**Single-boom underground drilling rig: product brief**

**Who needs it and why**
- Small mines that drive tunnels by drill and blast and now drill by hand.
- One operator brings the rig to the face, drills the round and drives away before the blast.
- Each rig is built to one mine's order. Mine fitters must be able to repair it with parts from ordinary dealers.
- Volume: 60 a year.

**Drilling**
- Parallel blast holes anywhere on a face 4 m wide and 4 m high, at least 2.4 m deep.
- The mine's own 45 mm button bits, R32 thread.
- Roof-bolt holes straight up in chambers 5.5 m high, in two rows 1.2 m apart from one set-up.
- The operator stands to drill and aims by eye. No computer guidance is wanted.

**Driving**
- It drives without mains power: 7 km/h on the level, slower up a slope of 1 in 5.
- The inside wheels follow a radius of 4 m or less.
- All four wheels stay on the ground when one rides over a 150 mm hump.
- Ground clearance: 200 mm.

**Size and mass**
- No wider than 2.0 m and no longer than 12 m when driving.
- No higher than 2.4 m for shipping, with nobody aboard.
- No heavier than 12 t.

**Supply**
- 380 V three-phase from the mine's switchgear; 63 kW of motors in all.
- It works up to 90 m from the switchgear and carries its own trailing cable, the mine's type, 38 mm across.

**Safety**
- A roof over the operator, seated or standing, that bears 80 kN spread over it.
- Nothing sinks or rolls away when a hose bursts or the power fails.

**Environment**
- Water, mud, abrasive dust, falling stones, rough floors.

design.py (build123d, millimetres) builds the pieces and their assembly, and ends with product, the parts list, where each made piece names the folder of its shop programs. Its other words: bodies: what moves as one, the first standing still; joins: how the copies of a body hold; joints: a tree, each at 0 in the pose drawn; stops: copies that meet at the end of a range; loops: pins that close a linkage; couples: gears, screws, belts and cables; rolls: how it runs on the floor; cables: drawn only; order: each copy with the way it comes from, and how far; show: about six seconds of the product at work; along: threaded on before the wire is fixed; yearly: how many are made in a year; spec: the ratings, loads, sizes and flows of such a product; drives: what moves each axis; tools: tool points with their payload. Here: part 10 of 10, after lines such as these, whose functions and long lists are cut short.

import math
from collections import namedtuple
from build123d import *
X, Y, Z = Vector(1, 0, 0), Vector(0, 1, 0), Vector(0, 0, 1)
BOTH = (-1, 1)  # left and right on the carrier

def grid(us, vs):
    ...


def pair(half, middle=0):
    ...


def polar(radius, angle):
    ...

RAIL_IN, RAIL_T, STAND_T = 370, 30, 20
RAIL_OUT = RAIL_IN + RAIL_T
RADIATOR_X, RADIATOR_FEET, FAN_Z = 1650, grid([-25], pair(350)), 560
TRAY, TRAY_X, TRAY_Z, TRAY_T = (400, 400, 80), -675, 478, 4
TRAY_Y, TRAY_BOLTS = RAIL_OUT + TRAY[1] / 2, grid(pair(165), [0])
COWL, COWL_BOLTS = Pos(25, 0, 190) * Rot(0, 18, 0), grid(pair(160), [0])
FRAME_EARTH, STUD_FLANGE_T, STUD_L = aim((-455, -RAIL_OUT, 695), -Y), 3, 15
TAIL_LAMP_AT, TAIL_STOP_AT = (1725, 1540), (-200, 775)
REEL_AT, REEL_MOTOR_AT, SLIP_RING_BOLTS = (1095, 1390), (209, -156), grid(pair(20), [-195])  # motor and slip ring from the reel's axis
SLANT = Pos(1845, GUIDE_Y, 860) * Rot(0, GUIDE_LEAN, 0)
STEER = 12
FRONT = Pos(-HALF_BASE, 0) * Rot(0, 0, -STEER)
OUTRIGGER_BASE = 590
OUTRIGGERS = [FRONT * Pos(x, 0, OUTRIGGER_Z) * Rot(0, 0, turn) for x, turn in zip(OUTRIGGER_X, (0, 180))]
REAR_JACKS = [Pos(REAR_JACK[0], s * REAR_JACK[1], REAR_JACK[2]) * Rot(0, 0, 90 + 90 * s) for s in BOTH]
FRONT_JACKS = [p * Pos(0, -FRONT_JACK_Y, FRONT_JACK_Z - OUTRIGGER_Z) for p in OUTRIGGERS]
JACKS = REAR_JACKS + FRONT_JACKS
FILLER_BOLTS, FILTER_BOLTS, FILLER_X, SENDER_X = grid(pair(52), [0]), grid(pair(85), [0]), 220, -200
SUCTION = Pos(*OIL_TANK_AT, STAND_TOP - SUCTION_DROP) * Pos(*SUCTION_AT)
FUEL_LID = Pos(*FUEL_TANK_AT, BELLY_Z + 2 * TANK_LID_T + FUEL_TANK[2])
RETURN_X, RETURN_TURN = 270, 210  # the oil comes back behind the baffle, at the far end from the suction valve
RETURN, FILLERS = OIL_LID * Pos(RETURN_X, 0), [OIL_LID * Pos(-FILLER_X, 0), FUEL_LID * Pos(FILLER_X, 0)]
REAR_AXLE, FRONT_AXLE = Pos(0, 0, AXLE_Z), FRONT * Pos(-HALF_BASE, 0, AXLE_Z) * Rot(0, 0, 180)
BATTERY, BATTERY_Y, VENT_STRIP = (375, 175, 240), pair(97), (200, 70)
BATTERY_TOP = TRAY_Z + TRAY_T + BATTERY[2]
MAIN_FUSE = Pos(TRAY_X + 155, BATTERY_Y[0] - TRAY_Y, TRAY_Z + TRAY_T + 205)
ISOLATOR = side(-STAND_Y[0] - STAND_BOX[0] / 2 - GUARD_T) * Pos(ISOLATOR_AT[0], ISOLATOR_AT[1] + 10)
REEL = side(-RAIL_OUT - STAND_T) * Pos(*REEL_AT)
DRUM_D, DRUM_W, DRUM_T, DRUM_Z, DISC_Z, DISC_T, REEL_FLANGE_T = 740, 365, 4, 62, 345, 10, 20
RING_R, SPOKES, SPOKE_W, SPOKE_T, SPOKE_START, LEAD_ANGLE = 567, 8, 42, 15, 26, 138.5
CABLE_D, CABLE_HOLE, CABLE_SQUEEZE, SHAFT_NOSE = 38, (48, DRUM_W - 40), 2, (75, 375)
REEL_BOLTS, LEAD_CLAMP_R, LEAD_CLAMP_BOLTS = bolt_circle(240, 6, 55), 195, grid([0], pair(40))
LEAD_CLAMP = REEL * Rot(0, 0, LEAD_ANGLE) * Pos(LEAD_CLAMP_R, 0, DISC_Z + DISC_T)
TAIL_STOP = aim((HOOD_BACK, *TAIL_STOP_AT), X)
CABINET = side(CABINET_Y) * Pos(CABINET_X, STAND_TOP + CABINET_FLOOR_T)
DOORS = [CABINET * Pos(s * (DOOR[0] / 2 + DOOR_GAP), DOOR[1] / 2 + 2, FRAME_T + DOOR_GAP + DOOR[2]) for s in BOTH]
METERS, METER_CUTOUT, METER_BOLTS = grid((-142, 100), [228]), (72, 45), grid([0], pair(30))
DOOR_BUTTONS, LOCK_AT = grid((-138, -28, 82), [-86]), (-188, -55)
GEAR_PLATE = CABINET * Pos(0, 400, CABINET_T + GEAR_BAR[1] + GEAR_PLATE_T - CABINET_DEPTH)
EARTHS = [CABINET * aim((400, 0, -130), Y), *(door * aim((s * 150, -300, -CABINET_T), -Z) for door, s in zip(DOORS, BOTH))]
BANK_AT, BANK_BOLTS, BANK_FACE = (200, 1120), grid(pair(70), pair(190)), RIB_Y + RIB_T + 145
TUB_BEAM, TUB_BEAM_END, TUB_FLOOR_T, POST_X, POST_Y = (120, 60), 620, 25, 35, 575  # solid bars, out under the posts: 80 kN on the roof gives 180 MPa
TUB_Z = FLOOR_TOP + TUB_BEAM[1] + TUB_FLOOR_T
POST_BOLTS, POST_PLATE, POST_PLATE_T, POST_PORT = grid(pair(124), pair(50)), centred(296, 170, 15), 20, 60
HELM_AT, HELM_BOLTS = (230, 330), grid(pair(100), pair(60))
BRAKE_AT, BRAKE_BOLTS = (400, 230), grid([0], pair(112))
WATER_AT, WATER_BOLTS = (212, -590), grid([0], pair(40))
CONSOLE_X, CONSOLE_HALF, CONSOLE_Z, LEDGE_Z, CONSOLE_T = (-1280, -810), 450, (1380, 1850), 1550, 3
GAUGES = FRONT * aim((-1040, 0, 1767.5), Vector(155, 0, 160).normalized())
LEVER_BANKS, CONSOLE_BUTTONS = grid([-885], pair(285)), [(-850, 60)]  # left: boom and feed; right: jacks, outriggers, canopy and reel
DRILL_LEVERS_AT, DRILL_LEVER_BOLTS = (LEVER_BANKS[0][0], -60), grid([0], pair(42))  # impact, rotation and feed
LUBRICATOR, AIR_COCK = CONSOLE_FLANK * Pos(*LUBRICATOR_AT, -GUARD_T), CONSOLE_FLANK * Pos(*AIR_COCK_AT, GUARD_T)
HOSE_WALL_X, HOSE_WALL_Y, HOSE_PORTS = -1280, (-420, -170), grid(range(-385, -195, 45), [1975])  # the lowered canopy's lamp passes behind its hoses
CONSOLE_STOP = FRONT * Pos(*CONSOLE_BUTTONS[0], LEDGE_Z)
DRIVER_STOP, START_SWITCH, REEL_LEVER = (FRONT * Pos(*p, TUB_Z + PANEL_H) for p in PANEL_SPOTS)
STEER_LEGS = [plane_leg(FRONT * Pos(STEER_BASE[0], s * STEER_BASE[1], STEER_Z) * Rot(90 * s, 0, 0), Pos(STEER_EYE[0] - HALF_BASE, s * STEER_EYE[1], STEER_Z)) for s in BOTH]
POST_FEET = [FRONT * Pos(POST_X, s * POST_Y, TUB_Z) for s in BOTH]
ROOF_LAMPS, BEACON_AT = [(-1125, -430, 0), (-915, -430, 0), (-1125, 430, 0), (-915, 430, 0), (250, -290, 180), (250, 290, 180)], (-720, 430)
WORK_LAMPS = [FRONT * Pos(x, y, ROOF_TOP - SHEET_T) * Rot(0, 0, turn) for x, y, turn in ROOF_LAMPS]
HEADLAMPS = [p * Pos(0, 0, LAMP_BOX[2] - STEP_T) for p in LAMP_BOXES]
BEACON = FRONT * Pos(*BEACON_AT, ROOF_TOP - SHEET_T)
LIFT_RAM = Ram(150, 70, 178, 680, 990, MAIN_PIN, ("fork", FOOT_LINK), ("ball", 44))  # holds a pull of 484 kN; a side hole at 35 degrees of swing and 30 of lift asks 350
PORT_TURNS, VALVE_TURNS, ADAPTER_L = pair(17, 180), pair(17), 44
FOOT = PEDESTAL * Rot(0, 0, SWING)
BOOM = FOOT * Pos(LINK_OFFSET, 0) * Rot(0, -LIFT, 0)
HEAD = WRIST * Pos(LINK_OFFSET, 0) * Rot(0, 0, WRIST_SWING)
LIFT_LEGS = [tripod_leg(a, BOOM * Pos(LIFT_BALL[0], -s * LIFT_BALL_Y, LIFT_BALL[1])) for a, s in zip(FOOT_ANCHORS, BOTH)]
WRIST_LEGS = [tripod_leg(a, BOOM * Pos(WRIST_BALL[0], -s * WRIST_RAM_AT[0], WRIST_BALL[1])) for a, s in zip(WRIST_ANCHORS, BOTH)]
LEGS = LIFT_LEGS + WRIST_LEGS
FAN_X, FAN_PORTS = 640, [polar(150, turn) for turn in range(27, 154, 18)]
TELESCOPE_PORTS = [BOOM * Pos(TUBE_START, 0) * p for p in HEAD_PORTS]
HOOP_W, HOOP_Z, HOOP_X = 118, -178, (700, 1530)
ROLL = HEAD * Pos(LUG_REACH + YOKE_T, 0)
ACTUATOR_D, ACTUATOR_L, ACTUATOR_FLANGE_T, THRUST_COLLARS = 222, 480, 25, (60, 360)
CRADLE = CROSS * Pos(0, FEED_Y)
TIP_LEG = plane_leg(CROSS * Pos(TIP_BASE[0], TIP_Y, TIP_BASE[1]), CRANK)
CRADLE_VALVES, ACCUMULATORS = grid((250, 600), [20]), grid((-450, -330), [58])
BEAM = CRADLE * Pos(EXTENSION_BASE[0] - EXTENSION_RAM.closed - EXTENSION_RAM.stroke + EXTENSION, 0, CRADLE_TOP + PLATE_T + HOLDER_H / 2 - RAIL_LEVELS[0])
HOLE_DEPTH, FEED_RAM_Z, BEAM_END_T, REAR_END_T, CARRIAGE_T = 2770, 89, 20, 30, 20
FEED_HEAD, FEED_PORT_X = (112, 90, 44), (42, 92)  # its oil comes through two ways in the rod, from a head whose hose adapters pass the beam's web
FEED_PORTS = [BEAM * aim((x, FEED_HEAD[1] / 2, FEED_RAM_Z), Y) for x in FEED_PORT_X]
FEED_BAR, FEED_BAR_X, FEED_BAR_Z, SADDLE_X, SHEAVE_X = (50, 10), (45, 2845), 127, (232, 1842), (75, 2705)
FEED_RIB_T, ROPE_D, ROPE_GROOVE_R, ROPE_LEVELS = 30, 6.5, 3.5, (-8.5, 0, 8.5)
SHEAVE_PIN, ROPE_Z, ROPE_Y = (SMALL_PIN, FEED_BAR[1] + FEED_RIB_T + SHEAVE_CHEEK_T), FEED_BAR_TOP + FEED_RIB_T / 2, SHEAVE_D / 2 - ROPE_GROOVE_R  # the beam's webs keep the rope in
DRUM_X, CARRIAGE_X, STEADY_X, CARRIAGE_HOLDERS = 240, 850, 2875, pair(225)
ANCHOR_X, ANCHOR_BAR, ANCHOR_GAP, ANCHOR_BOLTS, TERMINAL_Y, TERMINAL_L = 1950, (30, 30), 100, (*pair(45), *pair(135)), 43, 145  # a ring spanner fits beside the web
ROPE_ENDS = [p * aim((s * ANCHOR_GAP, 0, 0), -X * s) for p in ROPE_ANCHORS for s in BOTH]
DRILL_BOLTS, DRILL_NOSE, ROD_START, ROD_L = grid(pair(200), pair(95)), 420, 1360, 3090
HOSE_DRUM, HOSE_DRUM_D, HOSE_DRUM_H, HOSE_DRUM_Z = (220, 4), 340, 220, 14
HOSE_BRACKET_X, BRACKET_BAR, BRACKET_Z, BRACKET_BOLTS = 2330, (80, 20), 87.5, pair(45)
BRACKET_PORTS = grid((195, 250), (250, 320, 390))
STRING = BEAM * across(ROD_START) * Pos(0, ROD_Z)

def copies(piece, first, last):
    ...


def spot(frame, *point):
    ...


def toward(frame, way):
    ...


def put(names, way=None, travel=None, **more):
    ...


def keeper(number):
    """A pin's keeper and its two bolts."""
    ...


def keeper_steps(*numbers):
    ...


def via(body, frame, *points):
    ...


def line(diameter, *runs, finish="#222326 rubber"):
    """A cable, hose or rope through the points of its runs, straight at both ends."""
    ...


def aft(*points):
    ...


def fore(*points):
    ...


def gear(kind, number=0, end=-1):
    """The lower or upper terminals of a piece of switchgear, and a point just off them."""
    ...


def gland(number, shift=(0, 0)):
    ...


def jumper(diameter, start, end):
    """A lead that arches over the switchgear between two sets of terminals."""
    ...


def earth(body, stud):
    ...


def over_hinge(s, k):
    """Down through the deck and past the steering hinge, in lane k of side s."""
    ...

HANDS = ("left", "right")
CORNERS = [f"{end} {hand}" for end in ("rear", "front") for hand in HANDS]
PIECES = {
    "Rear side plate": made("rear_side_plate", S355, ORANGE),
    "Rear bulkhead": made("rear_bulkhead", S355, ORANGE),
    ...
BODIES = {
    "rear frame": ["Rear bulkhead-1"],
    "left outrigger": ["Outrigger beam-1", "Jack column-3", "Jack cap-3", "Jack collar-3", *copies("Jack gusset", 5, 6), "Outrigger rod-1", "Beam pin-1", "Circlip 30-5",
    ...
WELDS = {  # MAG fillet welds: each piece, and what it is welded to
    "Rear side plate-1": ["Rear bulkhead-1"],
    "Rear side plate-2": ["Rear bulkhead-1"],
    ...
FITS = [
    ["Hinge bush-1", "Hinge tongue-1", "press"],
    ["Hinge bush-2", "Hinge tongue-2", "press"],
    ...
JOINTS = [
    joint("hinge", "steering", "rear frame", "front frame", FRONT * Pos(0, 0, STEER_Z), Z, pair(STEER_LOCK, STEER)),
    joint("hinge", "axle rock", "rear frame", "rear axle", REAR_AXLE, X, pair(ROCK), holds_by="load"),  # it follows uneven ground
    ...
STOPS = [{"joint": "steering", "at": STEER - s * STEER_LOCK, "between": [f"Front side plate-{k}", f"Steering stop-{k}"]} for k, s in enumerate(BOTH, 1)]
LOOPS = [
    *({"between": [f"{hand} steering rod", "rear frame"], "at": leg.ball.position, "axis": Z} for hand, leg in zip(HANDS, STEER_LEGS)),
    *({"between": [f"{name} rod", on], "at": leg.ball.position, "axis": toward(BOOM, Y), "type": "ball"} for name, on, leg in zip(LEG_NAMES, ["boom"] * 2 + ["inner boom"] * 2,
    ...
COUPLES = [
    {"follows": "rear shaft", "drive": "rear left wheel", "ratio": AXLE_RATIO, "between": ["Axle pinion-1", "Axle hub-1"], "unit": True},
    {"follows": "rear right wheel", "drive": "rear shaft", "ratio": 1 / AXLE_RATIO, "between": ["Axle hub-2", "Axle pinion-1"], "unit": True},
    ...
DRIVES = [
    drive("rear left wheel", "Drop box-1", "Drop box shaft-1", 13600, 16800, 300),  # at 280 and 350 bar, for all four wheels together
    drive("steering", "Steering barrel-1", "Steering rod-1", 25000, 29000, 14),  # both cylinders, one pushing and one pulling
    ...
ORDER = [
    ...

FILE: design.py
    {"group": "feed", "steps": [
        put(["Feed beam-1"]),
        put([*copies("Rail strip", 1, 2)], toward(HEAD, Y), 50),
        put([*copies("Rail strip", 3, 4)], toward(HEAD, -Y), 50),
        put(["@hose bracket"], toward(HEAD, Y), 50),
        put([*copies("Thread lock bolt M8x100", 1, 2)], toward(HEAD, Y), 120),
        put(["Nut M8-13"], path=[toward(HEAD, -Y) * 15, toward(HEAD, Z) * 110]),
        put(["Nut M8-14"], path=[toward(HEAD, -Y) * 15, toward(HEAD, Z) * 110]),
        put(["Rear end plate-1"], toward(HEAD, -X), 50),
        put([*copies("Thread lock bolt M12x50", 1, 4)], toward(HEAD, -X), 70),
        put(["@feed drive"], toward(HEAD, Z), 320),
        put(["@beam anchor"], toward(HEAD, Z), 130),
        put([*copies("Thread lock bolt M12x25", 7, 10)], toward(HEAD, -Y), 50),
        put(["Thread lock bolt M20x55-1"], toward(HEAD, -X), 80),
        put([*copies("Hose adapter", 3, 4)], toward(HEAD, Y), 60),
        put(["@holder 5"], toward(HEAD, Y), 50),
        put(["@holder 6"], toward(HEAD, -Y), 50),
        put(["@holder 7"], toward(HEAD, Y), 50),
        put(["@holder 8"], toward(HEAD, -Y), 50),
        put(["@holder 9"], toward(HEAD, Y), 50),
        put(["@holder 10"], toward(HEAD, -Y), 50),
        put(["@holder 11"], toward(HEAD, Y), 50),
        put(["@holder 12"], toward(HEAD, -Y), 50),
        put(["@drum slide"], toward(HEAD, Z), 50),
        put(["@steady"], toward(HEAD, Z), 50),
        put(["@carriage"], toward(HEAD, Z), 60),
        put([*copies("Thread lock bolt M12x35", 11, 18)], toward(HEAD, Z), 60),
        put([*copies("Thread lock bolt M16x40", 27, 28)], toward(HEAD, Z), 70),
        put([*copies("Thread lock bolt M12x40", 1, 8)], toward(HEAD, Z), 60),
        put(["@hose drum"], toward(HEAD, Z), 260),
        put(["Circlip 40-5"], toward(HEAD, Z), 20),
        put(["Rock drill-1", "Shank adapter-1"], toward(HEAD, Z), 50),
        put([*copies("Washer M16", 1, 4)], toward(HEAD, Z), 20),
        put([*copies("Thread lock bolt M16x45", 5, 8)], toward(HEAD, Z), 70),
        put(["Front rod guide-1"], toward(HEAD, X), 50),
        put([*copies("Thread lock bolt M12x40", 9, 12)], toward(HEAD, X), 60),
        put(["Nose pad-1"], toward(HEAD, X), 50),
        put([*copies("Guide liner", 1, 2)], toward(HEAD, X), 50),
        put(["Coupling sleeve-1"], toward(HEAD, X), 160),
        put(["Drill rod-1"], toward(HEAD, X), 3110),
        put(["Drill bit-1"], toward(HEAD, X), 130),
        put(["@holder 1"], toward(HEAD, -Y), 80),
        put(["@holder 2"], toward(HEAD, Y), 80),
        put(["@holder 3"], toward(HEAD, -Y), 80),
        put(["@holder 4"], toward(HEAD, Y), 80),
    ]},
    put(["@rear frame weldment"]),
    put(["Nut M8-1"], -Y, 20),
    put([*copies("Hinge bush", 1, 2)], Z, 300),
    put([*copies("Thrust washer", 1, 4)], -X, 150),  # stuck on with grease
    put(["Axle housing-1", *copies("Axle hub", 1, 2), "Axle pinion-1"], -Z, 300),
    *(put([f"{piece}-{k}"], path=[X * run, -Z * 10]) for piece in ("Axle shim", "Axle thrust washer") for k, run in ((1, -150), (2, 90))),
    put(["@front trunnion"], path=[-X * 185, -Z * 10]),
    put(["@rear trunnion"], path=[X * 80, -Z * 10]),
    put([*copies("Thread lock bolt M20x50", 1, 4)], -X, 80),
    put([*copies("Thread lock bolt M20x50", 5, 8)], X, 80),
    put(["Drop box-1", "Drop box shaft-1"], -Z, 50),
    put([*copies("Thread lock bolt M20x50", 9, 12)], -X, 80),
    put(["Rear cardan-1"], -Z, 170),
    put(["Thread lock bolt M10x25-1"], X, 50),
    put([*copies("Thread lock bolt M10x25", 2, 3)], X, 50),
    put(["Thread lock bolt M10x25-4"], X, 50),
    put(["Thread lock bolt M10x25-5"], -X, 50),
    put([*copies("Thread lock bolt M10x25", 6, 7)], -X, 50),
    put(["Thread lock bolt M10x25-8"], -X, 50),
    put(["@reel housing"], Z, 50),
    put([*copies("Thread lock bolt M16x40", 1, 6)], -Y, 60),
    put(["@reel shaft"], -Y, 290),
    put(["Circlip 80-1"], Y, 140),
    put(["Reel motor-1", "Reel motor shaft-1"], -Y, 360),
    put([*copies("Thread lock bolt M12x35", 1, 2)], -Y, 60),
    put(["Reel key-1"], -X, 30),
    put(["Motor key-1"], -X, 20),
    put(["Reel sprocket-1"], Y, 100),
    put(["Motor sprocket-1"], Y, 50),
    put([*copies("Set screw", 1, 2)], X, 30),
    put(["Reel chain-1"], in_place="threaded"),
    put(["Chain tensioner-1"], Y, 60),
    put([*copies("Thread lock bolt M10x35", 3, 4)], -Y, 60),
    put(["Slip ring stator-1", "Slip ring rotor-1"], Y, 120),
    put([*copies("Thread lock bolt M10x35", 1, 2)], -Y, 60),
    put(["Set screw-3"], X, 30),
    put([*copies("Tail lamp", 1, 2)], X, 80),
    put([*copies("Thread lock bolt M8x16", 19, 20)], Y, 40),
    put([*copies("Thread lock bolt M8x16", 21, 22)], -Y, 40),
    put(["Stop button-1"], X, 120),
    put(["Panel nut-2"], path=[-X * 120, Z * 10]),
    put(["Diesel engine-1"], Z, 1070),
    put([*copies("Thread lock bolt M16x35", 1, 4)], Z, 60),
    put(["Belly guard-1"], -Z, 60),
    put([*copies("Thread lock bolt M16x45", 1, 4)], -Z, 70),
    put(["Radiator-1"], path=[X * 16, Z * 190]),
    put([*copies("Thread lock bolt M12x25", 1, 2)], Z, 50),
    put(["@exhaust"], -Z, 350),
    put([*copies("Thread lock bolt M12x25", 3, 4)], -Y, 50),
    put(["Main motor-1", "Pump stack-1"], -X, 130),
    put(["Thread lock bolt M20x50-13"], path=[Z * 80, -Y * 30, -X * 780]),
    put(["Thread lock bolt M20x50-14"], path=[Z * 80, Y * 30, -X * 780]),
    put(["Thread lock bolt M20x50-15"], Z, 80),
    put(["Thread lock bolt M20x50-16"], Z, 80),
    put(["Oil cooler-1"], Z, 500),
    put([*copies("Thread lock bolt M10x25", 9, 10)], Z, 50),
    put(["Water pump-1"], path=[Z * 120, Y * 10]),
    put([*copies("Thread lock bolt M10x25", 11, 12)], Z, 50),
    put(["Battery-1"], path=[Z * 130, -Y * 10]),
    put(["Battery-2"], path=[Z * 190, -X * 10]),
    put(["Main fuse-1"], Z, 40),
    put(["Battery cover-1"], path=[Z * 20, -Y * 430]),
    put([*copies("Battery bolt", 1, 2)], Z, 280),
    put([*copies("Nut M10", 1, 4)], -Z, 20),
    put(["Battery isolator-1"], -Y, 80),
    put(["Panel nut-1"], path=[Y * 120, Z * 70]),
    put(["Fuel sender-1"], Z, 350),
    put([*copies("Thread lock bolt M8x16", 87, 88)], Z, 40),
    put(["Drain plug-2"], -Z, 30),
    put(["@fitted oil tank"], Z, 80),
    put([*copies("Thread lock bolt M10x20", 1, 4)], Z, 40),
    put([*copies("Filler cap", 1, 2)], Z, 100),
    put([*copies("Thread lock bolt M8x16", 1, 4)], Z, 40),
    put(["Return filter-1"], Z, 310),
    put([*copies("Thread lock bolt M8x16", 5, 6)], Z, 40),
    put(["Compressor-1"], Z, 50),
    put(["Compressor cowl-1"], toward(COWL, Z), 50),
    put([*copies("Thread lock bolt M8x16", 7, 8)], toward(COWL, Z), 40),
    put([*copies("Thread lock bolt M10x20", 5, 8)], -Z, 70),
    put(["@reel weldment"], -Y, 340),
    put([*copies("Washer M16", 5, 10)], -Y, 50),
    put([*copies("Thread lock bolt M16x35", 5, 10)], -Y, 50),
    put(["Hub ring-1"], -Y, 40),
    put(["Drum grommet-1"], toward(LEAD_CLAMP, -X), 30),
    put(["Trailing cable-1"], in_place="wound"),
    put(["Lead clamp-1"], -Y, 90),
    put([*copies("Thread lock bolt M8x16", 9, 10)], -Y, 40),
    put(["Guide roller-1"], Z, 50),
    put(["Guide roller-2"], X, 50),
    put([*copies("Guide roller", 3, 4)], toward(SLANT, X), 50),
    put([*copies("Roller pin", 1, 2)], -Y, 330),
    put([*copies("Roller pin", 3, 4)], toward(SLANT, Z), 330),
    put([*copies("Circlip 30", 1, 2)], Y, 20),
    put([*copies("Circlip 30", 3, 4)], toward(SLANT, -Z), 20),
    put(["Hood side-1"], Z, 50),
    put([*copies("Thread lock bolt M8x16", 11, 14)], Y, 40),
    put(["@hood top"], Z, 70),
    put([*copies("Thread lock bolt M8x16", 15, 16)], -Y, 40),
    put([*copies("Thread lock bolt M8x16", 17, 18)], Y, 40),
    put(["@cabinet shell"], Z, 50),
    put([*copies("Thread lock bolt M10x20", 9, 12)], Z, 70),
    put(["Mains handle-1"], -X, 130),
    put(["Panel nut-9"], path=[X * 130, -Y * 300]),
    put(["Main breaker-1"], -Y, 310),
    put(["Contactor-1"], -Y, 310),
    put(["Contactor-2"], Z, 370),
    put(["Contactor-3"], -Y, 310),
    put([*copies("Protection relay", 1, 2)], -Y, 310),
    put([*copies("Motor starter", 1, 2)], -Y, 310),
    put(["Transformer-1"], -Y, 310),
    put(["Charger-1"], path=[X * 190, -Y * 310]),
    put(["Terminal rail-1"], -Y, 310),
    put([*copies("Thread lock bolt M8x16", 23, 26)], -Y, 40),
    put(["Thread lock bolt M8x16-27"], -Y, 200),
    put(["Thread lock bolt M8x16-28"], -Y, 40),
    put([*copies("Thread lock bolt M8x16", 29, 44)], -Y, 40),
    put([*copies("Cable gland", 1, 3)], Y, 60),
    put(["Gland nut-1"], path=[-Y * 50, Z * 30, -Y * 290]),
    put([*copies("Gland nut", 2, 3)], -Y, 180),
    put(["Nut M8-4"], Z, 20),
    put([*copies("Door seal", 1, 2)], -Y, 40),
    put(["@left door"], path=[Z * 26, -Y * 200]),
    put(["@right door"], path=[Z * 26, -Y * 200]),
    put(["Lock tongue-1"], path=[Y * 25, Z * 520]),
    put(["Thread lock bolt M6x10-1"], Y, 60),
    put(["Rain lid-1"], Z, 50),
    put([*copies("Thread lock bolt M8x16", 45, 48)], Z, 40),
    put(["Steering lock bar-1"], Y, 100),
    *(put([name], path=[Z * 70, Y * 100]) for name in copies("Steering lock pin", 1, 2)),
    put([*copies("Linch pin", 1, 2)], Y, 60),
    put(["@front module"], toward(FRONT, -X), 100),
    put(["Hinge pin-1"], path=[Z * 110, toward(FRONT, -X) * 550, -Z * 350]),
    put(["Hinge pin-2"], path=[-Z * 110, toward(FRONT, -X) * 550, -Z * 390]),
    *(put(names, path=[*slide, way * 70, toward(FRONT, -X) * run, -Z * 400]) for k, way in ((9, Z), (10, -Z))
      for names, slide, run in ((keeper(k)[:1], [toward(FRONT, -X) * 18], 490), (keeper(k)[1:], [], 505), ([f"Grease nipple-{k - 5}"], [], 550))),
    *(put([f"Eye pin-{k}"], path=[Z * 105, X * 200, Y * s * 350]) for k, s in enumerate(BOTH, 3)),
    put([*copies("Circlip 40", 3, 4)], -Z, 20),
    put(["Front cardan-1", "Centre bearing-1"], -Z, 130),
    put([*copies("Thread lock bolt M12x35", 30, 31)], -Z, 60),
    put(["Cardan rear half-1", *copies("Cardan spider", 1, 2), "Cardan front half-1", *copies("Cardan flange yoke", 1, 2)], -Z, 130),
    put([*copies("Thread lock bolt M10x25", 51, 54)], toward(FRONT, X), 40),
    put(["Thread lock bolt M10x25-23"], -X, 50),
    put([*copies("Thread lock bolt M10x25", 24, 25)], -X, 50),
    put(["Thread lock bolt M10x25-26"], -X, 50),
    put(["Thread lock bolt M10x25-27"], toward(FRONT, X), 50),
    put([*copies("Thread lock bolt M10x25", 28, 29)], toward(FRONT, X), 50),
    put(["Thread lock bolt M10x25-30"], toward(FRONT, X), 50),
    put(["@left outrigger"], toward(FRONT, -Y), 1170),
    put(["@right outrigger"], toward(FRONT, Y), 1170),
    put(["Anchor pin-1"], toward(FRONT, X), 170),
    put(["Anchor pin-2"], toward(FRONT, -X), 170),
    put(["Circlip 30-7"], toward(FRONT, -X), 20),
    put(["Circlip 30-8"], toward(FRONT, X), 20),
    put(["Jack barrel-1", "Jack rod-1"], -Y, 210),
    put(["Jack barrel-2", "Jack rod-2"], Y, 140),
    put(["Jack barrel-3", "Jack rod-3"], toward(FRONT, -Y), 140),
    put(["Jack barrel-4", "Jack rod-4"], toward(FRONT, Y), 140),
    put(["Thread lock bolt M20x50-21"], Z, 80),
    put([*copies("Thread lock bolt M20x50", 22, 24)], Z, 80),
    put([*copies("Thread lock bolt M12x30", 1, 8)], -Z, 50),
    put([*copies("Jack foot", 1, 4)], -Z, 50),
    put([*copies("Thread lock bolt M20x50", 25, 28)], -Z, 80),
    put(["@left column"], Z, 890),
    put(["@right column"], Z, 730),
    put([*copies("Thread lock bolt M16x40", 11, 12)], Z, 60),
    put([*copies("Thread lock bolt M16x40", 13, 14)], Z, 60),
    put([*copies("Thread lock bolt M16x40", 15, 16)], Z, 60),
    put(["Thread lock bolt M16x40-17"], path=[Z * 60, toward(FRONT, Y) * 10]),
    put(["Thread lock bolt M16x40-18"], Z, 60),
    put(["@roof"], Z, 50),
    put([*copies("Thread lock bolt M16x40", 19, 22)], -Z, 60),
    put([*copies("Thread lock bolt M16x40", 23, 26)], -Z, 60),
    put(["Work lamp-1", "Work lamp lens-1"], path=[-Z * 100, toward(FRONT, -Y) * 160]),
    put(["Work lamp-2", "Work lamp lens-2"], path=[-Z * 110, toward(FRONT, -Y) * 150]),
    put(["Work lamp-3", "Work lamp lens-3"], path=[-Z * 100, toward(FRONT, Y) * 160]),
    put(["Work lamp-4", "Work lamp lens-4"], path=[-Z * 110, toward(FRONT, Y) * 150]),
    put(["Work lamp-5", "Work lamp lens-5"], toward(FRONT, X), 90),
    put(["Work lamp-6", "Work lamp lens-6"], toward(FRONT, X), 90),
    put(["Work lamp-7", "Work lamp lens-7"], toward(FRONT, -X), 120),
    put(["Work lamp-8", "Work lamp lens-8"], toward(FRONT, -X), 120),
    put([*copies("Lamp grommet", 1, 2)], toward(FRONT, X), 20),
    put(["Beacon-1"], path=[-Z * 120, toward(FRONT, -Y) * 1010]),
    put([*copies("Thread lock bolt M8x16", 55, 72)], Z, 40),
    put(["Mud flap-1"], -Y, 50),
    put(["Mud flap-2"], Y, 50),
    put(["Mud flap-3"], toward(FRONT, -Y), 50),
    put(["Mud flap-4"], toward(FRONT, Y), 50),
    put(["Flap strip-1"], -Y, 50),
    put(["Flap strip-2"], Y, 50),
    put(["Flap strip-3"], toward(FRONT, -Y), 50),
    put(["Flap strip-4"], toward(FRONT, Y), 50),
    put([*copies("Thread lock bolt M8x25", 1, 4)], -X, 50),
    put([*copies("Thread lock bolt M8x25", 5, 8)], toward(FRONT, X), 50),
    put([*copies("Nut M8", 5, 8)], X, 20),
    put([*copies("Nut M8", 9, 12)], toward(FRONT, -X), 20),
    put(["Wheel rim-1", "Tyre-1"], -Y, 240),
    put(["Wheel rim-2", "Tyre-2"], Y, 240),
    put(["Wheel rim-3", "Tyre-3"], toward(FRONT, -Y), 240),
    put(["Wheel rim-4", "Tyre-4"], toward(FRONT, Y), 240),
    put([*copies("Thread lock bolt M20x35", 1, 8)], -Y, 60),
    put([*copies("Thread lock bolt M20x35", 9, 16)], Y, 60),
    put([*copies("Thread lock bolt M20x35", 17, 24)], toward(FRONT, -Y), 60),
    put([*copies("Thread lock bolt M20x35", 25, 32)], toward(FRONT, Y), 60),
    put(["@foot link"], toward(LEGS[0].link, X), 50),
    put(["King pin-1"], Z, 350),
    put(["Circlip 80-2"], -Z, 20),
    put(["@left lift link"], toward(LEGS[0].link, X), 50),
    put(["@right lift link"], toward(LEGS[0].link, X), 50),
    put([*copies("King pin", 2, 3)], Z, 350),
    put([*copies("Circlip 80", 3, 4)], -Z, 20),
    *keeper_steps(3, 4, 5),
    *(put([f"Lift barrel-{k}", f"Lift rod-{k}", f"Lift ball-{k}"], toward(leg.barrel, X), 200) for k, leg in enumerate(LIFT_LEGS, 1)),  # propped until the boom is craned in
    put(["Lift pin-2"], toward(LEGS[0].barrel, Y), 260),
    put(["Lift pin-3"], toward(LEGS[1].barrel, -Y), 260),
    put(["Circlip 80-6"], toward(LEGS[0].barrel, -Y), 50),
    put(["Circlip 80-7"], toward(LEGS[1].barrel, Y), 20),
    put(["@boom"], toward(BOOM, X), 160),
    put(["Lift pin-1"], toward(BOOM, Y), 260),
    put(["Circlip 80-5"], toward(BOOM, -Y), 20),
    *keeper_steps(6, 7, 8),
    put(["Lift ball pin-1"], toward(BOOM, Y), 160),
    put(["Lift ball pin-2"], toward(BOOM, -Y), 160),
    put(["Circlip 60-7"], toward(BOOM, -Y), 20),
    put(["Circlip 60-8"], toward(BOOM, Y), 20),
    put(["@feed"], toward(HEAD, Z), 80),
    put(["Thread lock bolt M12x35-22"], toward(HEAD, -Z), 60),
    put(["Thread lock bolt M12x35-23"], toward(HEAD, -Z), 60),
    put(["Thread lock bolt M12x35-24"], toward(HEAD, -Z), 60),
    put(["Thread lock bolt M12x35-25"], toward(HEAD, -Z), 45),
    put(["Thread lock bolt M12x35-26"], toward(HEAD, -Z), 46),
    put([*copies("Thread lock bolt M12x35", 27, 29)], toward(HEAD, -Z), 60),
    put(["Thread lock bolt M20x55-2"], toward(HEAD, -X), 80),
    put(["Rear shield-1"], toward(BOOM, Z), 210),
    put(["Front shield-1"], toward(BOOM, Z), 50),
    put([*copies("Thread lock bolt M12x25", 11, 14)], toward(BOOM, Z), 50),
    put([*copies("Nut M12", 1, 4)], toward(BOOM, -Z), 30),
    put([*copies("Thread lock bolt M12x25", 15, 16)], toward(BOOM, -X), 50),
]

# 380 V three-phase, 125 A, from the mine's switchgear, where the coil's free end is wired in: trailing cable, reel hub, slip ring, main breaker (160 A). From the breaker:
#   star-delta contactors and main motor (55 kW, 103 A); a starter each for water pump and compressor (4 kW, 9 A, 2.5 mm2); transformer, charger and the two relays.
# The cable's earth cores end on the terminal rail's bar, and from there on the studs of cabinet, doors and frame.
# 24 V AC, 40 A, from the transformer: the coils of contactors and starters, the door's start button and selector.
# 24 V DC, 120 Ah, from two batteries in series, over main fuse and isolator (250 A), fed by alternator and charger: starter (50 mm2); over the rail's fuses the key switch,
#   eight work lamps (1.7 A each), tail lamps and beacon (0.4 A each), the gauge panel's warning lamps, and the filter's level, temperature and clogging switches.
# The four stop buttons (door, console, driving panel, tail) lie in series with the contactor coils and the diesel's fuel valve: no pump runs, holding valves and spring brakes shut.
# Oil, 210 bar and 120 l/min, from the pump stack, or 50 l/min from the diesel's steering pump: valve banks and drilling block, piloted by the console's levers.
POWER = [
    line(CABLE_D, via("reel", REEL * Rot(0, 0, LEAD_ANGLE), *((r, 0, DRUM_Z + CABLE_HOLE[1] + z) for r, z in ((385, 0), (335, 0), (LEAD_CLAMP_R + 25, -14), (LEAD_CLAMP_R - 25, -14),
        (95, 45), (25, 50), (0, -10), (0, -150))), (0, 0, -165))),
    line(CABLE_D, gear("breaker", end=1), via("rear frame", GEAR_PLATE, (-410, 280, 90), (-410, -200, 190)), gland(0), aft((-150, -420, 1200), (600, -420, 1300), (800, -300, 1390),
        (1005, -258, 1390))),
    line(20, gear("breaker"), gear("contactor")[::-1]),
    *(line(20, gear("contactor", k, 1), gear("contactor", k + 1, 1)[::-1]) for k in (0, 1)),
    line(CABLE_D, gear("contactor", 2), via("rear frame", GEAR_PLATE, (250, -150, 150)), gland(2), aft((170, -330, 1300), (200, -230, 1440), (200, -115, 1450))),
    *(jumper(8, ["breaker"], [kind, k, 1]) for kind, k in (("transformer", 0), ("charger", 0), ("starter", 0), ("starter", 1), ("relay", 0), ("relay", 1))),
    *(jumper(8, [kind, k], ["terminals", 0, end]) for kind, k, end in (("transformer", 0, -1), ("charger", 0, -1), ("contactor", 1, 1), ("relay", 0, 1), ("relay", 1, 1))),
    line(14, gear("starter")[:1], via("rear frame", GEAR_PLATE, (290, -90, 60), (250, -150, 120)), gland(1, (9, 7)), aft((-420, -250, 1340), (-660, 200, 1250), (-700, 560, 960),
        (TRAY_X, 660, 880), (TRAY_X, 660, 802))),
    line(14, gear("starter", 1)[:1], via("rear frame", GEAR_PLATE, (345, -90, 60), (300, -160, 120)), gland(1, (-9, 7)),
        aft((-130, -420, 1400), (-120, -380, 1830), (60, -200, 1885), (180, -200, 1885))),
    line(8, gear("terminals"), earth("rear frame", EARTHS[0])[::-1]),  # protective earth: cabinet, doors and frame
    *(line(6, earth("rear frame", EARTHS[0]), via("rear frame", CABINET, (s * 420, 170, -70)), earth(f"{hand} door", stud)[::-1]) for hand, stud,
        s in zip(HANDS, EARTHS[1:], BOTH)),
    line(8, earth("rear frame", EARTHS[0]), gland(1), aft((-380, -420, 980), (-440, -455, 850), (-430, -460, 730)), earth("rear frame", FRAME_EARTH)[::-1]),
]
BATTERY_POSTS = [(TRAY_X + x, y - TRAY_Y, BATTERY_TOP - 25) for x, y in grid(pair(164), BATTERY_Y)]
ISOLATOR_STUD = via("rear frame", ISOLATOR, (0, 0, -80), (0, 0, -40))
CONSOLE_LOOM = via("front frame", CONSOLE_STOP, (0, 0, -42), (-5, 0, -100))
ROOF_LEAD = CONSOLE_LOOM + fore((-880, 200, 1435), (-900, 330, 1400), (-790, 360, 1000), (-600, 375, 900), (-280, 385, 905), (-160, 400, 985), (60, 480, 1100), (150, 490, 1900),
    (165, 560, 2150)) + via("canopy", FRONT, (150, 545, 2440), (70, 400, 2510), (45, 380, 2625))
HELM_PORT = fore((*HELM_AT, TUB_Z), (200, 320, 880))
PANEL_WAY = [(560, 150, TUB_Z + 110), (500, 330, TUB_Z + 30), (430, 395, TUB_Z + 25), (340, 380, TUB_Z + 45), (295, 370, TUB_Z + 50)]  # round the pedal, into the column's foot
CONTROL = [
    line(12, aft(BATTERY_POSTS[0], (TRAY_X - 215, -TRAY_Y, 690), BATTERY_POSTS[1])),
    line(12, via("rear frame", MAIN_FUSE, (32, 0, 15)), aft((-435, -700, 720), (-450, -680, 880)), ISOLATOR_STUD),
    line(12, aft(BATTERY_POSTS[3], (-468, -490, 695), (-455, -450, 695)), earth("rear frame", FRAME_EARTH)[:1]),  # frame earth
    line(12, ISOLATOR_STUD[::-1], aft((-470, -420, 945), (-440, -250, 900), (-215, -100, 790), (215, 150, 790), (700, 250, 750), (850, 240, 735))),
    line(8, gear("terminals"), gland(1, (9, -9)), aft((-380, -410, 980), (-440, -560, 950)), ISOLATOR_STUD),
    line(14, gear("terminals"), gland(1, (-6, -9)), over_hinge(-1, 1), fore((-830, 0, 1350), (*CONSOLE_BUTTONS[0], 1450), (*CONSOLE_BUTTONS[0], LEDGE_Z - 42))),
    line(8, via("front frame", CONSOLE_STOP, (0, 0, -42), (10, 10, -90)), fore((-815, 40, 1340)), over_hinge(1, 2)[:3:-1], HELM_PORT[::-1]),
    line(8, via("front frame", DRIVER_STOP, (0, 0, -42), (0, 10, -110)), fore(*PANEL_WAY)),
    line(8, via("front frame", DRIVER_STOP, (0, 0, -42), (0, -10, -90)), via("front frame", START_SWITCH, (0, 10, -90), (0, 0, -42))),
    line(12, gear("terminals"), gland(1), aft((300, -430, 1540), (800, -300, 1580), (880, 290, 1580), (1100, 330, 1020),
        (1330, 260, 925))),  # alternator, starter solenoid and fuel valve
    line(8, fore((*CONSOLE_BUTTONS[0], LEDGE_Z - 42), (-880, 55, 1465), (-1000, 30, 1490)), via("front frame", GAUGES, (0, 0, -80), (0, 0, 0))),
    *(line(6, gear("terminals"), via("rear frame", CABINET, (-100, 120, -110), (-400, 250, -70)), via("left door", DOORS[0], (u - 40, v - 30, -100), (u, v, depth)))
      for spots, depth in ((METERS, -55), (DOOR_BUTTONS, -42)) for u, v in spots),
    line(6, gear("terminals"), gland(1), aft((-330, -300, 1600), (-378, 300, 1830)), via("rear frame", RETURN, (-250, -110, 85), (-110, 0, 80), (-62, 0, 80))),
    *(line(6, gear("terminals"), gland(1), aft((300, -430, 1560), (850, -320, 1600), (1650, -300, 1600), (TAIL_LAMP_AT[0], s * 340, TAIL_LAMP_AT[1]),
        (TAIL_LAMP_AT[0], s * RAIL_OUT, TAIL_LAMP_AT[1]))) for s in BOTH),
    line(6, gear("terminals"), gland(1), aft((600, -420, 1000), (850, -325, 980), (1000, -385, 960), (1600, -360, 800), (1718, -340, 780)),
        via("rear frame", TAIL_STOP, (0, 0, -42))),
    *(line(10, ROOF_LEAD, via("canopy", FRONT, *([(POST_X - 95, 380, 2650), (x + 220, 0.6 * y, 2660)] if x < 0 else [(POST_X + 143, 380, 2650), (205, 350, 2665)])),
        via("canopy", p, (45, 0, -25), (10, 0, -30)), finish="#d8d2c4 plastic") for p, (x, y, *_) in zip((*WORK_LAMPS, BEACON), (*ROOF_LAMPS, BEACON_AT))),
    *(line(10, CONSOLE_LOOM, fore((-900, s * 250, 1430), (-1040, s * 370, 1430), (-1150, s * 400, 1400), (-1200, s * 480, 1000)),
        via("front frame", p, (170, 0, 25), (70, 0, 25), (35, 0, 45))) for p, s in zip(HEADLAMPS, BOTH)),
    line(6, gear("terminals"), gland(1), aft((-100, -400, 1180), (600, -400, 1270), (800, -290, 1350), (950, -258, 1345), (1017, -258, 1345))),  # the reel's end-of-cable switch
]
JACK_PORTS = [via(on, p, (75, 5, -250), (105, 45, -245)) for on, p in zip(("rear frame", "rear frame", "left outrigger", "right outrigger"), JACKS)]
CARRIER_HOSES = [
    line(58, via("rear frame", SUCTION, (0, 0, 0), (0, 0, -20)), aft((-465, 445, 965), (-430, 405, 990), (-400, 365, 1070), (-380, 270, 1120), (-330, 100, 1150))),  # suction
    line(32, aft((-465, 445, 965), (-400, 475, 975), (-300, 475, 1025), (300, 470, 1030), (600, 450, 1020), (800, 310, 960), (1130, 310, 820),
        (1200, 260, 750))),  # its branch to the diesel's steering pump
    line(22, aft((1180, 215, 790), (1130, 260, 860), (700, 300, 790), (215, 190, 750), (-215, 190, 750), (-600, 170, 810)), over_hinge(1, 1)[1:5], HELM_PORT[::-1]),  # steering
    line(22, HELM_PORT, over_hinge(1, 1)[4:], fore((-790, -20, 1020), (-855, -60, 1090))),  # what steering leaves over works jacks and boom without mains
    line(12, HELM_PORT, over_hinge(1, 2)[4:8], fore((-945, 30, 700), (-1150, 50, 650), (-1250, 50, 575))),  # brake release
    line(12, HELM_PORT, over_hinge(1, 1)[4:0:-1], aft((-600, 120, 830), (-215, 110, 730), (-60, 60, 690)), via("rear axle", REAR_AXLE, (0, 0, 175))),
    line(32, aft((-330, -100, 1150), (-380, -200, 1100), (-540, -170, 990)), over_hinge(-1, 0), fore((-810, -60, 940), (-855, -60, 970))),  # pressure
    line(36, aft((-560, 310, 1067), (-560, 270, 1130), (-570, 170, 1040)), over_hinge(1, 0), fore((-810, 60, 940), (-855, 60, 970))),  # return
    line(36, aft((-200, 310, 1067), (-230, 330, 1300), (-290, 360, 1690)), via("rear frame", RETURN, *((*polar(r, RETURN_TURN), 45) for r in (330, 190, 95)))),
    line(40, aft((TRAY_X, 480, 765), (TRAY_X - 10, 555, 795), (TRAY_X - 40, 555, 890), (-745, 460, 960), (-730, 375, 985), (-640, 335, 987))),  # water, from its pump through the oil cooler
    line(70, aft((1000, -200, 1075), (1000, -270, 1030), (1000, -275, 850), (1000, -340, 750), (1000, -460, 742)), finish="steel"),  # lagged exhaust hose
    line(40, aft((-640, 285, 987), (-668, 255, 975), (-645, 0, 942), (-660, -330, 938), (-720, -470, 880), (-900, -560, 760), (-1080, -610, 620)),
        fore((260, -690, 700), (250, -700, 1050), (235, -640, 1160))),  # flushing water
    line(28, fore((*WATER_AT, TUB_Z + 370), (200, -540, 1400), (150, -470, 1300), (100, -450, 990), (-160, -380, 970), (-500, -330, 890), (-760, 20, 1050), (-855, 60, 1210))),
    *(line(12, via("rear frame", FUEL_LID, (SENDER_X + u, -29, 25), (SENDER_X + u, -80, 30)), aft((1050 + u, RAIL_OUT, 835), (1150 + 2 * u, 170, 880))) for u in pair(8)),  # fuel, and its return
    line(6, via("rear frame", FUEL_LID, (SENDER_X, 0, 40), (SENDER_X, -30, 70)), aft((1020, RAIL_OUT + 30, 838), (1025, RAIL_IN, 838), (1100, 330, 1020))),  # its level, into the diesel's loom
    *(line(45, aft((1500, y, z), (1550, 1.8 * y, z - 40), (RADIATOR_X - 50, 2 * y, z - 40))) for y, z in ((140, 810), (-140, 810))),  # coolant
    line(18, aft((180, -40, 1885), (-60, -40, 1880), (-200, -40, 1700), (-640, 60, 1350), (-665, 90, 1020)), over_hinge(1, 1),
        fore((-790, -20, 1020), (-780, -280, 1300)), via("front frame", AIR_COCK, (10, -10, -100), (0, 0, -42))),  # air for the shank's oil mist
    line(14, via("front frame", AIR_COCK, (0, 0, -42), (-40, 10, -90)), via("front frame", LUBRICATOR, (110, 40, -56), (45, 62, -56))),
    line(14, via("front frame", LUBRICATOR, (0, 62, -101), (10, 50, -170)), fore((-1030, -260, 1560), (-1000, -170, 1480), (-1000, -90, 1400), (-1000, -80, 1310))),
    line(16, fore((*DRILL_LEVERS_AT, LEDGE_Z), (*DRILL_LEVERS_AT, 1480), (-940, -40, 1380), (-940, -40, 1310))),  # the drilling levers' pilot lines
    line(14, via("front frame", REEL_LEVER, (0, 0, 0), (0, 0, -70), (0, 90, -170)), via("front frame", FRONT * Pos(0, 0, 15), *PANEL_WAY)),  # the reel lever's pilot lines
    line(14, HELM_PORT, over_hinge(1, 2)[4:], fore((-820, 80, 960), (-800, 270, 1040), (-880, 400, 1060), (-950, 430, 1060), (-990, BANK_FACE, 1060))),
    line(12, via("front frame", FRONT * Pos(*BRAKE_AT, TUB_Z), (-35, 60, 90), (-70, 70, 100), (-105, 80, 100))),  # the brake line, to and from the pedal
    line(32, aft((690, 105, 800), (700, 190, 810), (790, 290, 830), (1150, 330, 800), (1500, 320, 770), (RADIATOR_X - 50, 300, 765))),  # the travel oil, to and from the radiator
    *(line(32, aft((575, y, 745), (215, y, 740), (-215, y, 720), (-505, y, 700))) for y in pair(45)),  # travel
    line(12, HELM_PORT, over_hinge(1, 1)[4:0:-1], aft((-600, 140, 820), (-215, 120, 770), (215, 120, 770), (520, 160, 780), (610, 150, 780),
        (620, 105, 780))),  # the travel pedal's pilot lines, to the travel pump
    line(20, fore((-1030, BANK_FACE, 1060), (-1010, 445, 1050), (-900, 440, 960), (-830, 200, 950)), over_hinge(-1, 2)[:0:-1],
        aft((-600, -170, 810), (-215, -190, 750), (215, -190, 750), (620, -290, 790), (770, -300, 950), (790, -300, 1400), (900, -280, 1520), (1300, -260, 1480), (1470, -340, 1350),
            (1430, -435, 1335)), via("rear frame", REEL * Pos(*REEL_MOTOR_AT), (30, 95, 30), (0, 46, 30))),  # the reel motor, from its section of the right valve bank
    *(line(18, port, via("rear frame", p, (110, 150, -260), (100, 265, -220), (95, 285, 20)), aft((440, s * 430, 1020), (300, s * 425, 1020), (-600, s * 410, 1010),
        (-700, s * 290, 990), (-650, s * 130, 960)), over_hinge(s, 2),
           fore((-830, s * 200, 920), (-950, s * 420, 940), (-1030, s * 410, 980), (-1030, s * BANK_FACE, 980))) for port, p, s in zip(JACK_PORTS, REAR_JACKS, BOTH)),
    *(line(22, port, via(f"{hand} outrigger", p, (110, 170, -170), (60, 330, -300), (20, 480, -335)), fore((-1900, s * 640, 660), (-1820, s * 520, 770), (-1600, s * 480, 820),
        (-1300, s * 490, 950), (-1140, s * BANK_FACE, 980)))
      for port, hand, p, s in zip(JACK_PORTS[2:], HANDS, FRONT_JACKS, BOTH)),
    *(line(16, via("front frame", p, (0, OUTRIGGER_BASE - 80, 30), (0, OUTRIGGER_BASE, 60), (0, 700, 70), (60, 640, 180)), fore((-1600, s * 450, 850), (-1300, s * 485, 990),
        (-1170, s * 460, 1015), (-1140, s * BANK_FACE, 1020))) for p, s in zip(OUTRIGGERS, BOTH[::-1])),
    *(line(16, HELM_PORT, fore((0, s * 260, 800), (-262, s * 195, 735)), via(f"{hand} steering barrel", leg.barrel, (200, 0, 95), (90, 0, 65))) for hand, leg,
        s in zip(HANDS, STEER_LEGS, BOTH)),
    *(line(14, via("front frame", p, (25, 0, 45), (POST_PORT, 0, 10), (POST_PORT, 0, -60)), fore((70, s * 570, 853), (-10, s * 575, 852), (-62, s * 500, 777), (-140, s * 430, 760), (-540, s * 420, 760), (-700, s * 420, 900), (-1030, s * BANK_FACE, 1020))) for p,
        s in zip(POST_FEET, BOTH)),
    *(line(16, fore((x, s * BANK_FACE, 1060 + 40 * k), (x + 15 * k, s * 425, 1000 + 30 * k), (x + 60 + 20 * k, s * 430, 1150), (-900, s * 320, 1420),
        (LEVER_BANKS[0][0], s * 290, LEDGE_Z)))
      for s, x in grid(BOTH, (-1140, -1030)) for k in range(0, 6, 2)),  # pilot lines
]
BUNDLE_END = via("inner boom", FOOT, (2730, 100, 1340))
BOOM_HOSES = [
    *(line(26, via("boom", BOOM, (HOOP_X[0] + 90, y * 0.3, -160), (FAN_X + 215, math.copysign(92, y), -110), (FAN_X + 200, math.copysign(140, y), 20), (FAN_X + 120, y, z),
        (FAN_X, y, z), (FAN_X - 220, y, z + 70)), fore((-1330, -y * 0.8, 1990 + z / 3), (-1200, -y * 0.8, CONSOLE_Z[1]), (-1180, -y * 0.7, 1500), (-1060, -y * 0.6, 1310)))
      for y, z in FAN_PORTS),
    *(line(22, fore((HOSE_WALL_X + 60, y, CONSOLE_Z[1]), (HOSE_WALL_X + 50, y, z - 25), (HOSE_WALL_X, y, z), (-1420, y - 40, z - 15), (-1500, -470 + 28 * k, 1850), (-1520, -470 + 28 * k, 1350),
        (-1560 - 25 * k, y - 30, 1040 + 30 * k)), via(f"{HANDS[k % 2]} lift barrel", LIFT_LEGS[k % 2].barrel, (70, 0, -230), (110, 0, -LIFT_RAM.tube / 2 - 18)))
      for k, (y, z) in enumerate(HOSE_PORTS[:4])),
    line(110, via("boom", BOOM, (HOOP_X[0] + 90, 0, -160), (HOOP_X[0], 0, HOOP_Z)), via("boom", FOOT, (720, 0, 210), (840, 0, 0), (1110, 0, -170), (1340, 0, -50), (1420, 0, 380),
        (1345, 0, 715)),
         via("boom", BOOM, (HOOP_X[1], 0, HOOP_Z)), via("inner boom", FOOT, (1520, 10, 900), (1740, 30, 760), (2020, 40, 660), (2340, 50, 780), (2660, 60, 1230)),
         via("head", FOOT, (2860, 50, 1540), (3000, 60, 1640), (3110, 170, 1570)), via("cradle", FOOT, (3230, 320, 1390), (3550, 500, 1290)), via("feed", FOOT, (4050, 650, 1470),
             (4180, 720, 1860), (4000, 720, 2340)),
         via("feed", BEAM, (2720, 235, 220), (2600, 222, 315), (HOSE_BRACKET_X + 20, 222, 320))),  # the wrapped bundle
    *(line(18, fore((-1170, BANK_FACE, 1280 - 40 * k), (-1195, 455, 1270 - 40 * k), (-1330, 490, 1220 - 40 * k), (-1560 - 30 * k, 500, 1300), (-1640 - 30 * k, 470, 1700)),
        via("boom", port, (0, 0, 190), (0, 0, ADAPTER_L))) for k, port in enumerate(TELESCOPE_PORTS[:2])),  # telescope, out and in
    line(45, fore((-1140, -BANK_FACE, 1100), (-1190, -470, 960), (-1300, -490, 925), (-1580, -480, 975), (-1600, -470, 1110), (-1450, -450, 1260), (-1440, -385, 1530), (-1500, -290, 1720)),
        via("boom", BOOM, (350, 150, 20), (FAN_X - 30, 135, -40), (HOOP_X[0] - 20, 45, -135))),
    *(line(10, via("head", ROLL, (420, y, -ACTUATOR_D / 2)), via("head", FOOT, (3000, 60 + y, 1660)), finish="steel") for y in pair(25)),  # its slings
    *(line(18, via("feed", p, (0, 0, ADAPTER_L), (0, 0, 75)), via("feed", BEAM, (x + 25, 170, 80), (x + 90, 185, 70), (300, 180, 60)))
      for p, x in zip(FEED_PORTS, FEED_PORT_X)),  # the feed cylinder, out and in
    line(40, via("feed", BEAM, (300, 180, 60), (900, 175, 60), (1700, 175, 20), (2200, 190, 20)), via("feed", FOOT, (3660, 780, 2050), (3990, 820, 1620), (3770, 690, 1190)),
        via("cradle", FOOT, (3230, 430, 1170), (3190, 320, 1380))),
    line(28, via("cradle", CRADLE, (CRADLE_VALVES[0][0] - 70, 100, -70)), via("cradle", FOOT, (3100, 540, 1980), (3240, 520, 1640), (3050, 390, 1350)), BUNDLE_END),
    line(28, via("tip barrel", TIP_LEG.barrel, (510, 0, 70)), via("cradle", FOOT, (3260, 320, 1950), (3260, 350, 1590), (3420, 370, 1220), (3110, 300, 1160)), BUNDLE_END),
    line(16, via("cradle", CRADLE, (CRADLE_VALVES[1][0] + 70, 100, -70), (730, 60, -200), (950, 40, -300), (1150, 30, -150), (1170, 20, 20), (1020, 0, 63))),
    line(28, via("roll arm", ROLL, (250, -135, 0)), via("head", HEAD, (150, -200, -170)), via("inner boom", BOOM, (2650, -20, -140), (2480, 70, -130)),
        via("inner boom", FOOT, (1960, 70, 1170), (1710, 50, 830))),
    *(line(18, via(f"{hand} wrist barrel", leg.barrel, (556, 0, 70), (610, 0, 100)), via("inner boom", BOOM, (2080, -s * 215, 100), (1950, -s * 150, -120)),
        via("inner boom", FOOT, (1660, -s * 30, 850))) for hand, leg, s in zip(HANDS, WRIST_LEGS, BOTH)),
]
FEED_LINES = [
    *(line(34, via("feed", BEAM, (HOSE_BRACKET_X + 40, y, z), (HOSE_BRACKET_X - 150, y, z), (1800, y - 30, level - 25)),
           via("hose slide", BEAM * Pos(DRUM_X, 0, level), (130, 135), *(polar(HOSE_DRUM[0] / 2 + 18, turn) for turn in range(90, 271, 45))), via("carriage", BEAM,
               (CARRIAGE_X - 310, -135, level), (CARRIAGE_X - 190, -75, 270 + 20 * k)))
      for k, (y, z) in enumerate(sorted(BRACKET_PORTS, key=lambda p: p[1])) for level in [236 + 35 * k]),  # impact, rotation, flushing water and air
    *(line(ROPE_D, via(body, Pos(toward(BEAM, Z) * level) * end, (0, 0, -TERMINAL_L)), via("hose slide", BEAM * Pos(x, 0, ROPE_Z + level), (-s * 60, hand * ROPE_Y),
        *(polar(ROPE_Y, hand * (90 - s * turn)) for turn in (0, 30, 60, 90))), finish="steel")
      for k, (s, x) in enumerate(zip(BOTH, SHEAVE_X))  # return rope and pull rope, each from the beam round its sheave to the carriage, drawn in two halves
      for hand, body, end in zip(BOTH, ("feed", "carriage"), ROPE_ENDS[k::2]) for level in ROPE_LEVELS),
]

SHOW = [
    {"move": {"steering": 0, "boom lift": -27, "wrist tilt": -18.5, "boom swing": 14, "wrist swing": -14}, "seconds": 1.3},
    {"move": {"roll-over": -60, "telescope": 600, "feed extension": 500}, "seconds": 1},
    {"move": {"drill feed": HOLE_DEPTH, "drill rotation": 2160}, "seconds": 2, "steady": True},
    {"move": {"drill feed": 0, "roll-over": 0, "telescope": 0, "feed tip-up": 25, **{f"{corner} jack": -200 for corner in CORNERS}}, "seconds": 1.2},
    {"move": {"steering": STEER, "feed tip-up": 0, "canopy": -200, **{f"{hand} outrigger": -600 for hand in HANDS}}, "seconds": 1},
    {"move": {"rear left wheel": 90, "reel": 75}, "seconds": 1},
]

product = {
    "name": "Single-boom underground drilling jumbo",
    "yearly": 60,
    "pieces": PIECES,
    "bodies": BODIES,
    "joins": [[piece, other, "weld"] for piece, others in WELDS.items() for other in others] + FITS,
    "joints": JOINTS,
    "stops": STOPS,
    "loops": LOOPS,
    "couples": COUPLES,
    "drives": DRIVES,
    "rolls": {"along": X, "wheels": [[f"{corner} wheel", f"Tyre-{k}"] for k, corner in enumerate(CORNERS, 1)], "driven_by": "rear left wheel"},
    "tools": [{"on": "Drill bit-1", "at": spot(STRING, 0, 0, ROD_L + 54), "payload_kg": 25}],
    "cables": POWER + CONTROL + CARRIER_HOSES + BOOM_HOSES + FEED_LINES,
    "order": ORDER,
    "show": SHOW,
    "spec": {"grams": 10_500_000, "volts": 380, "watts": 63000},
}
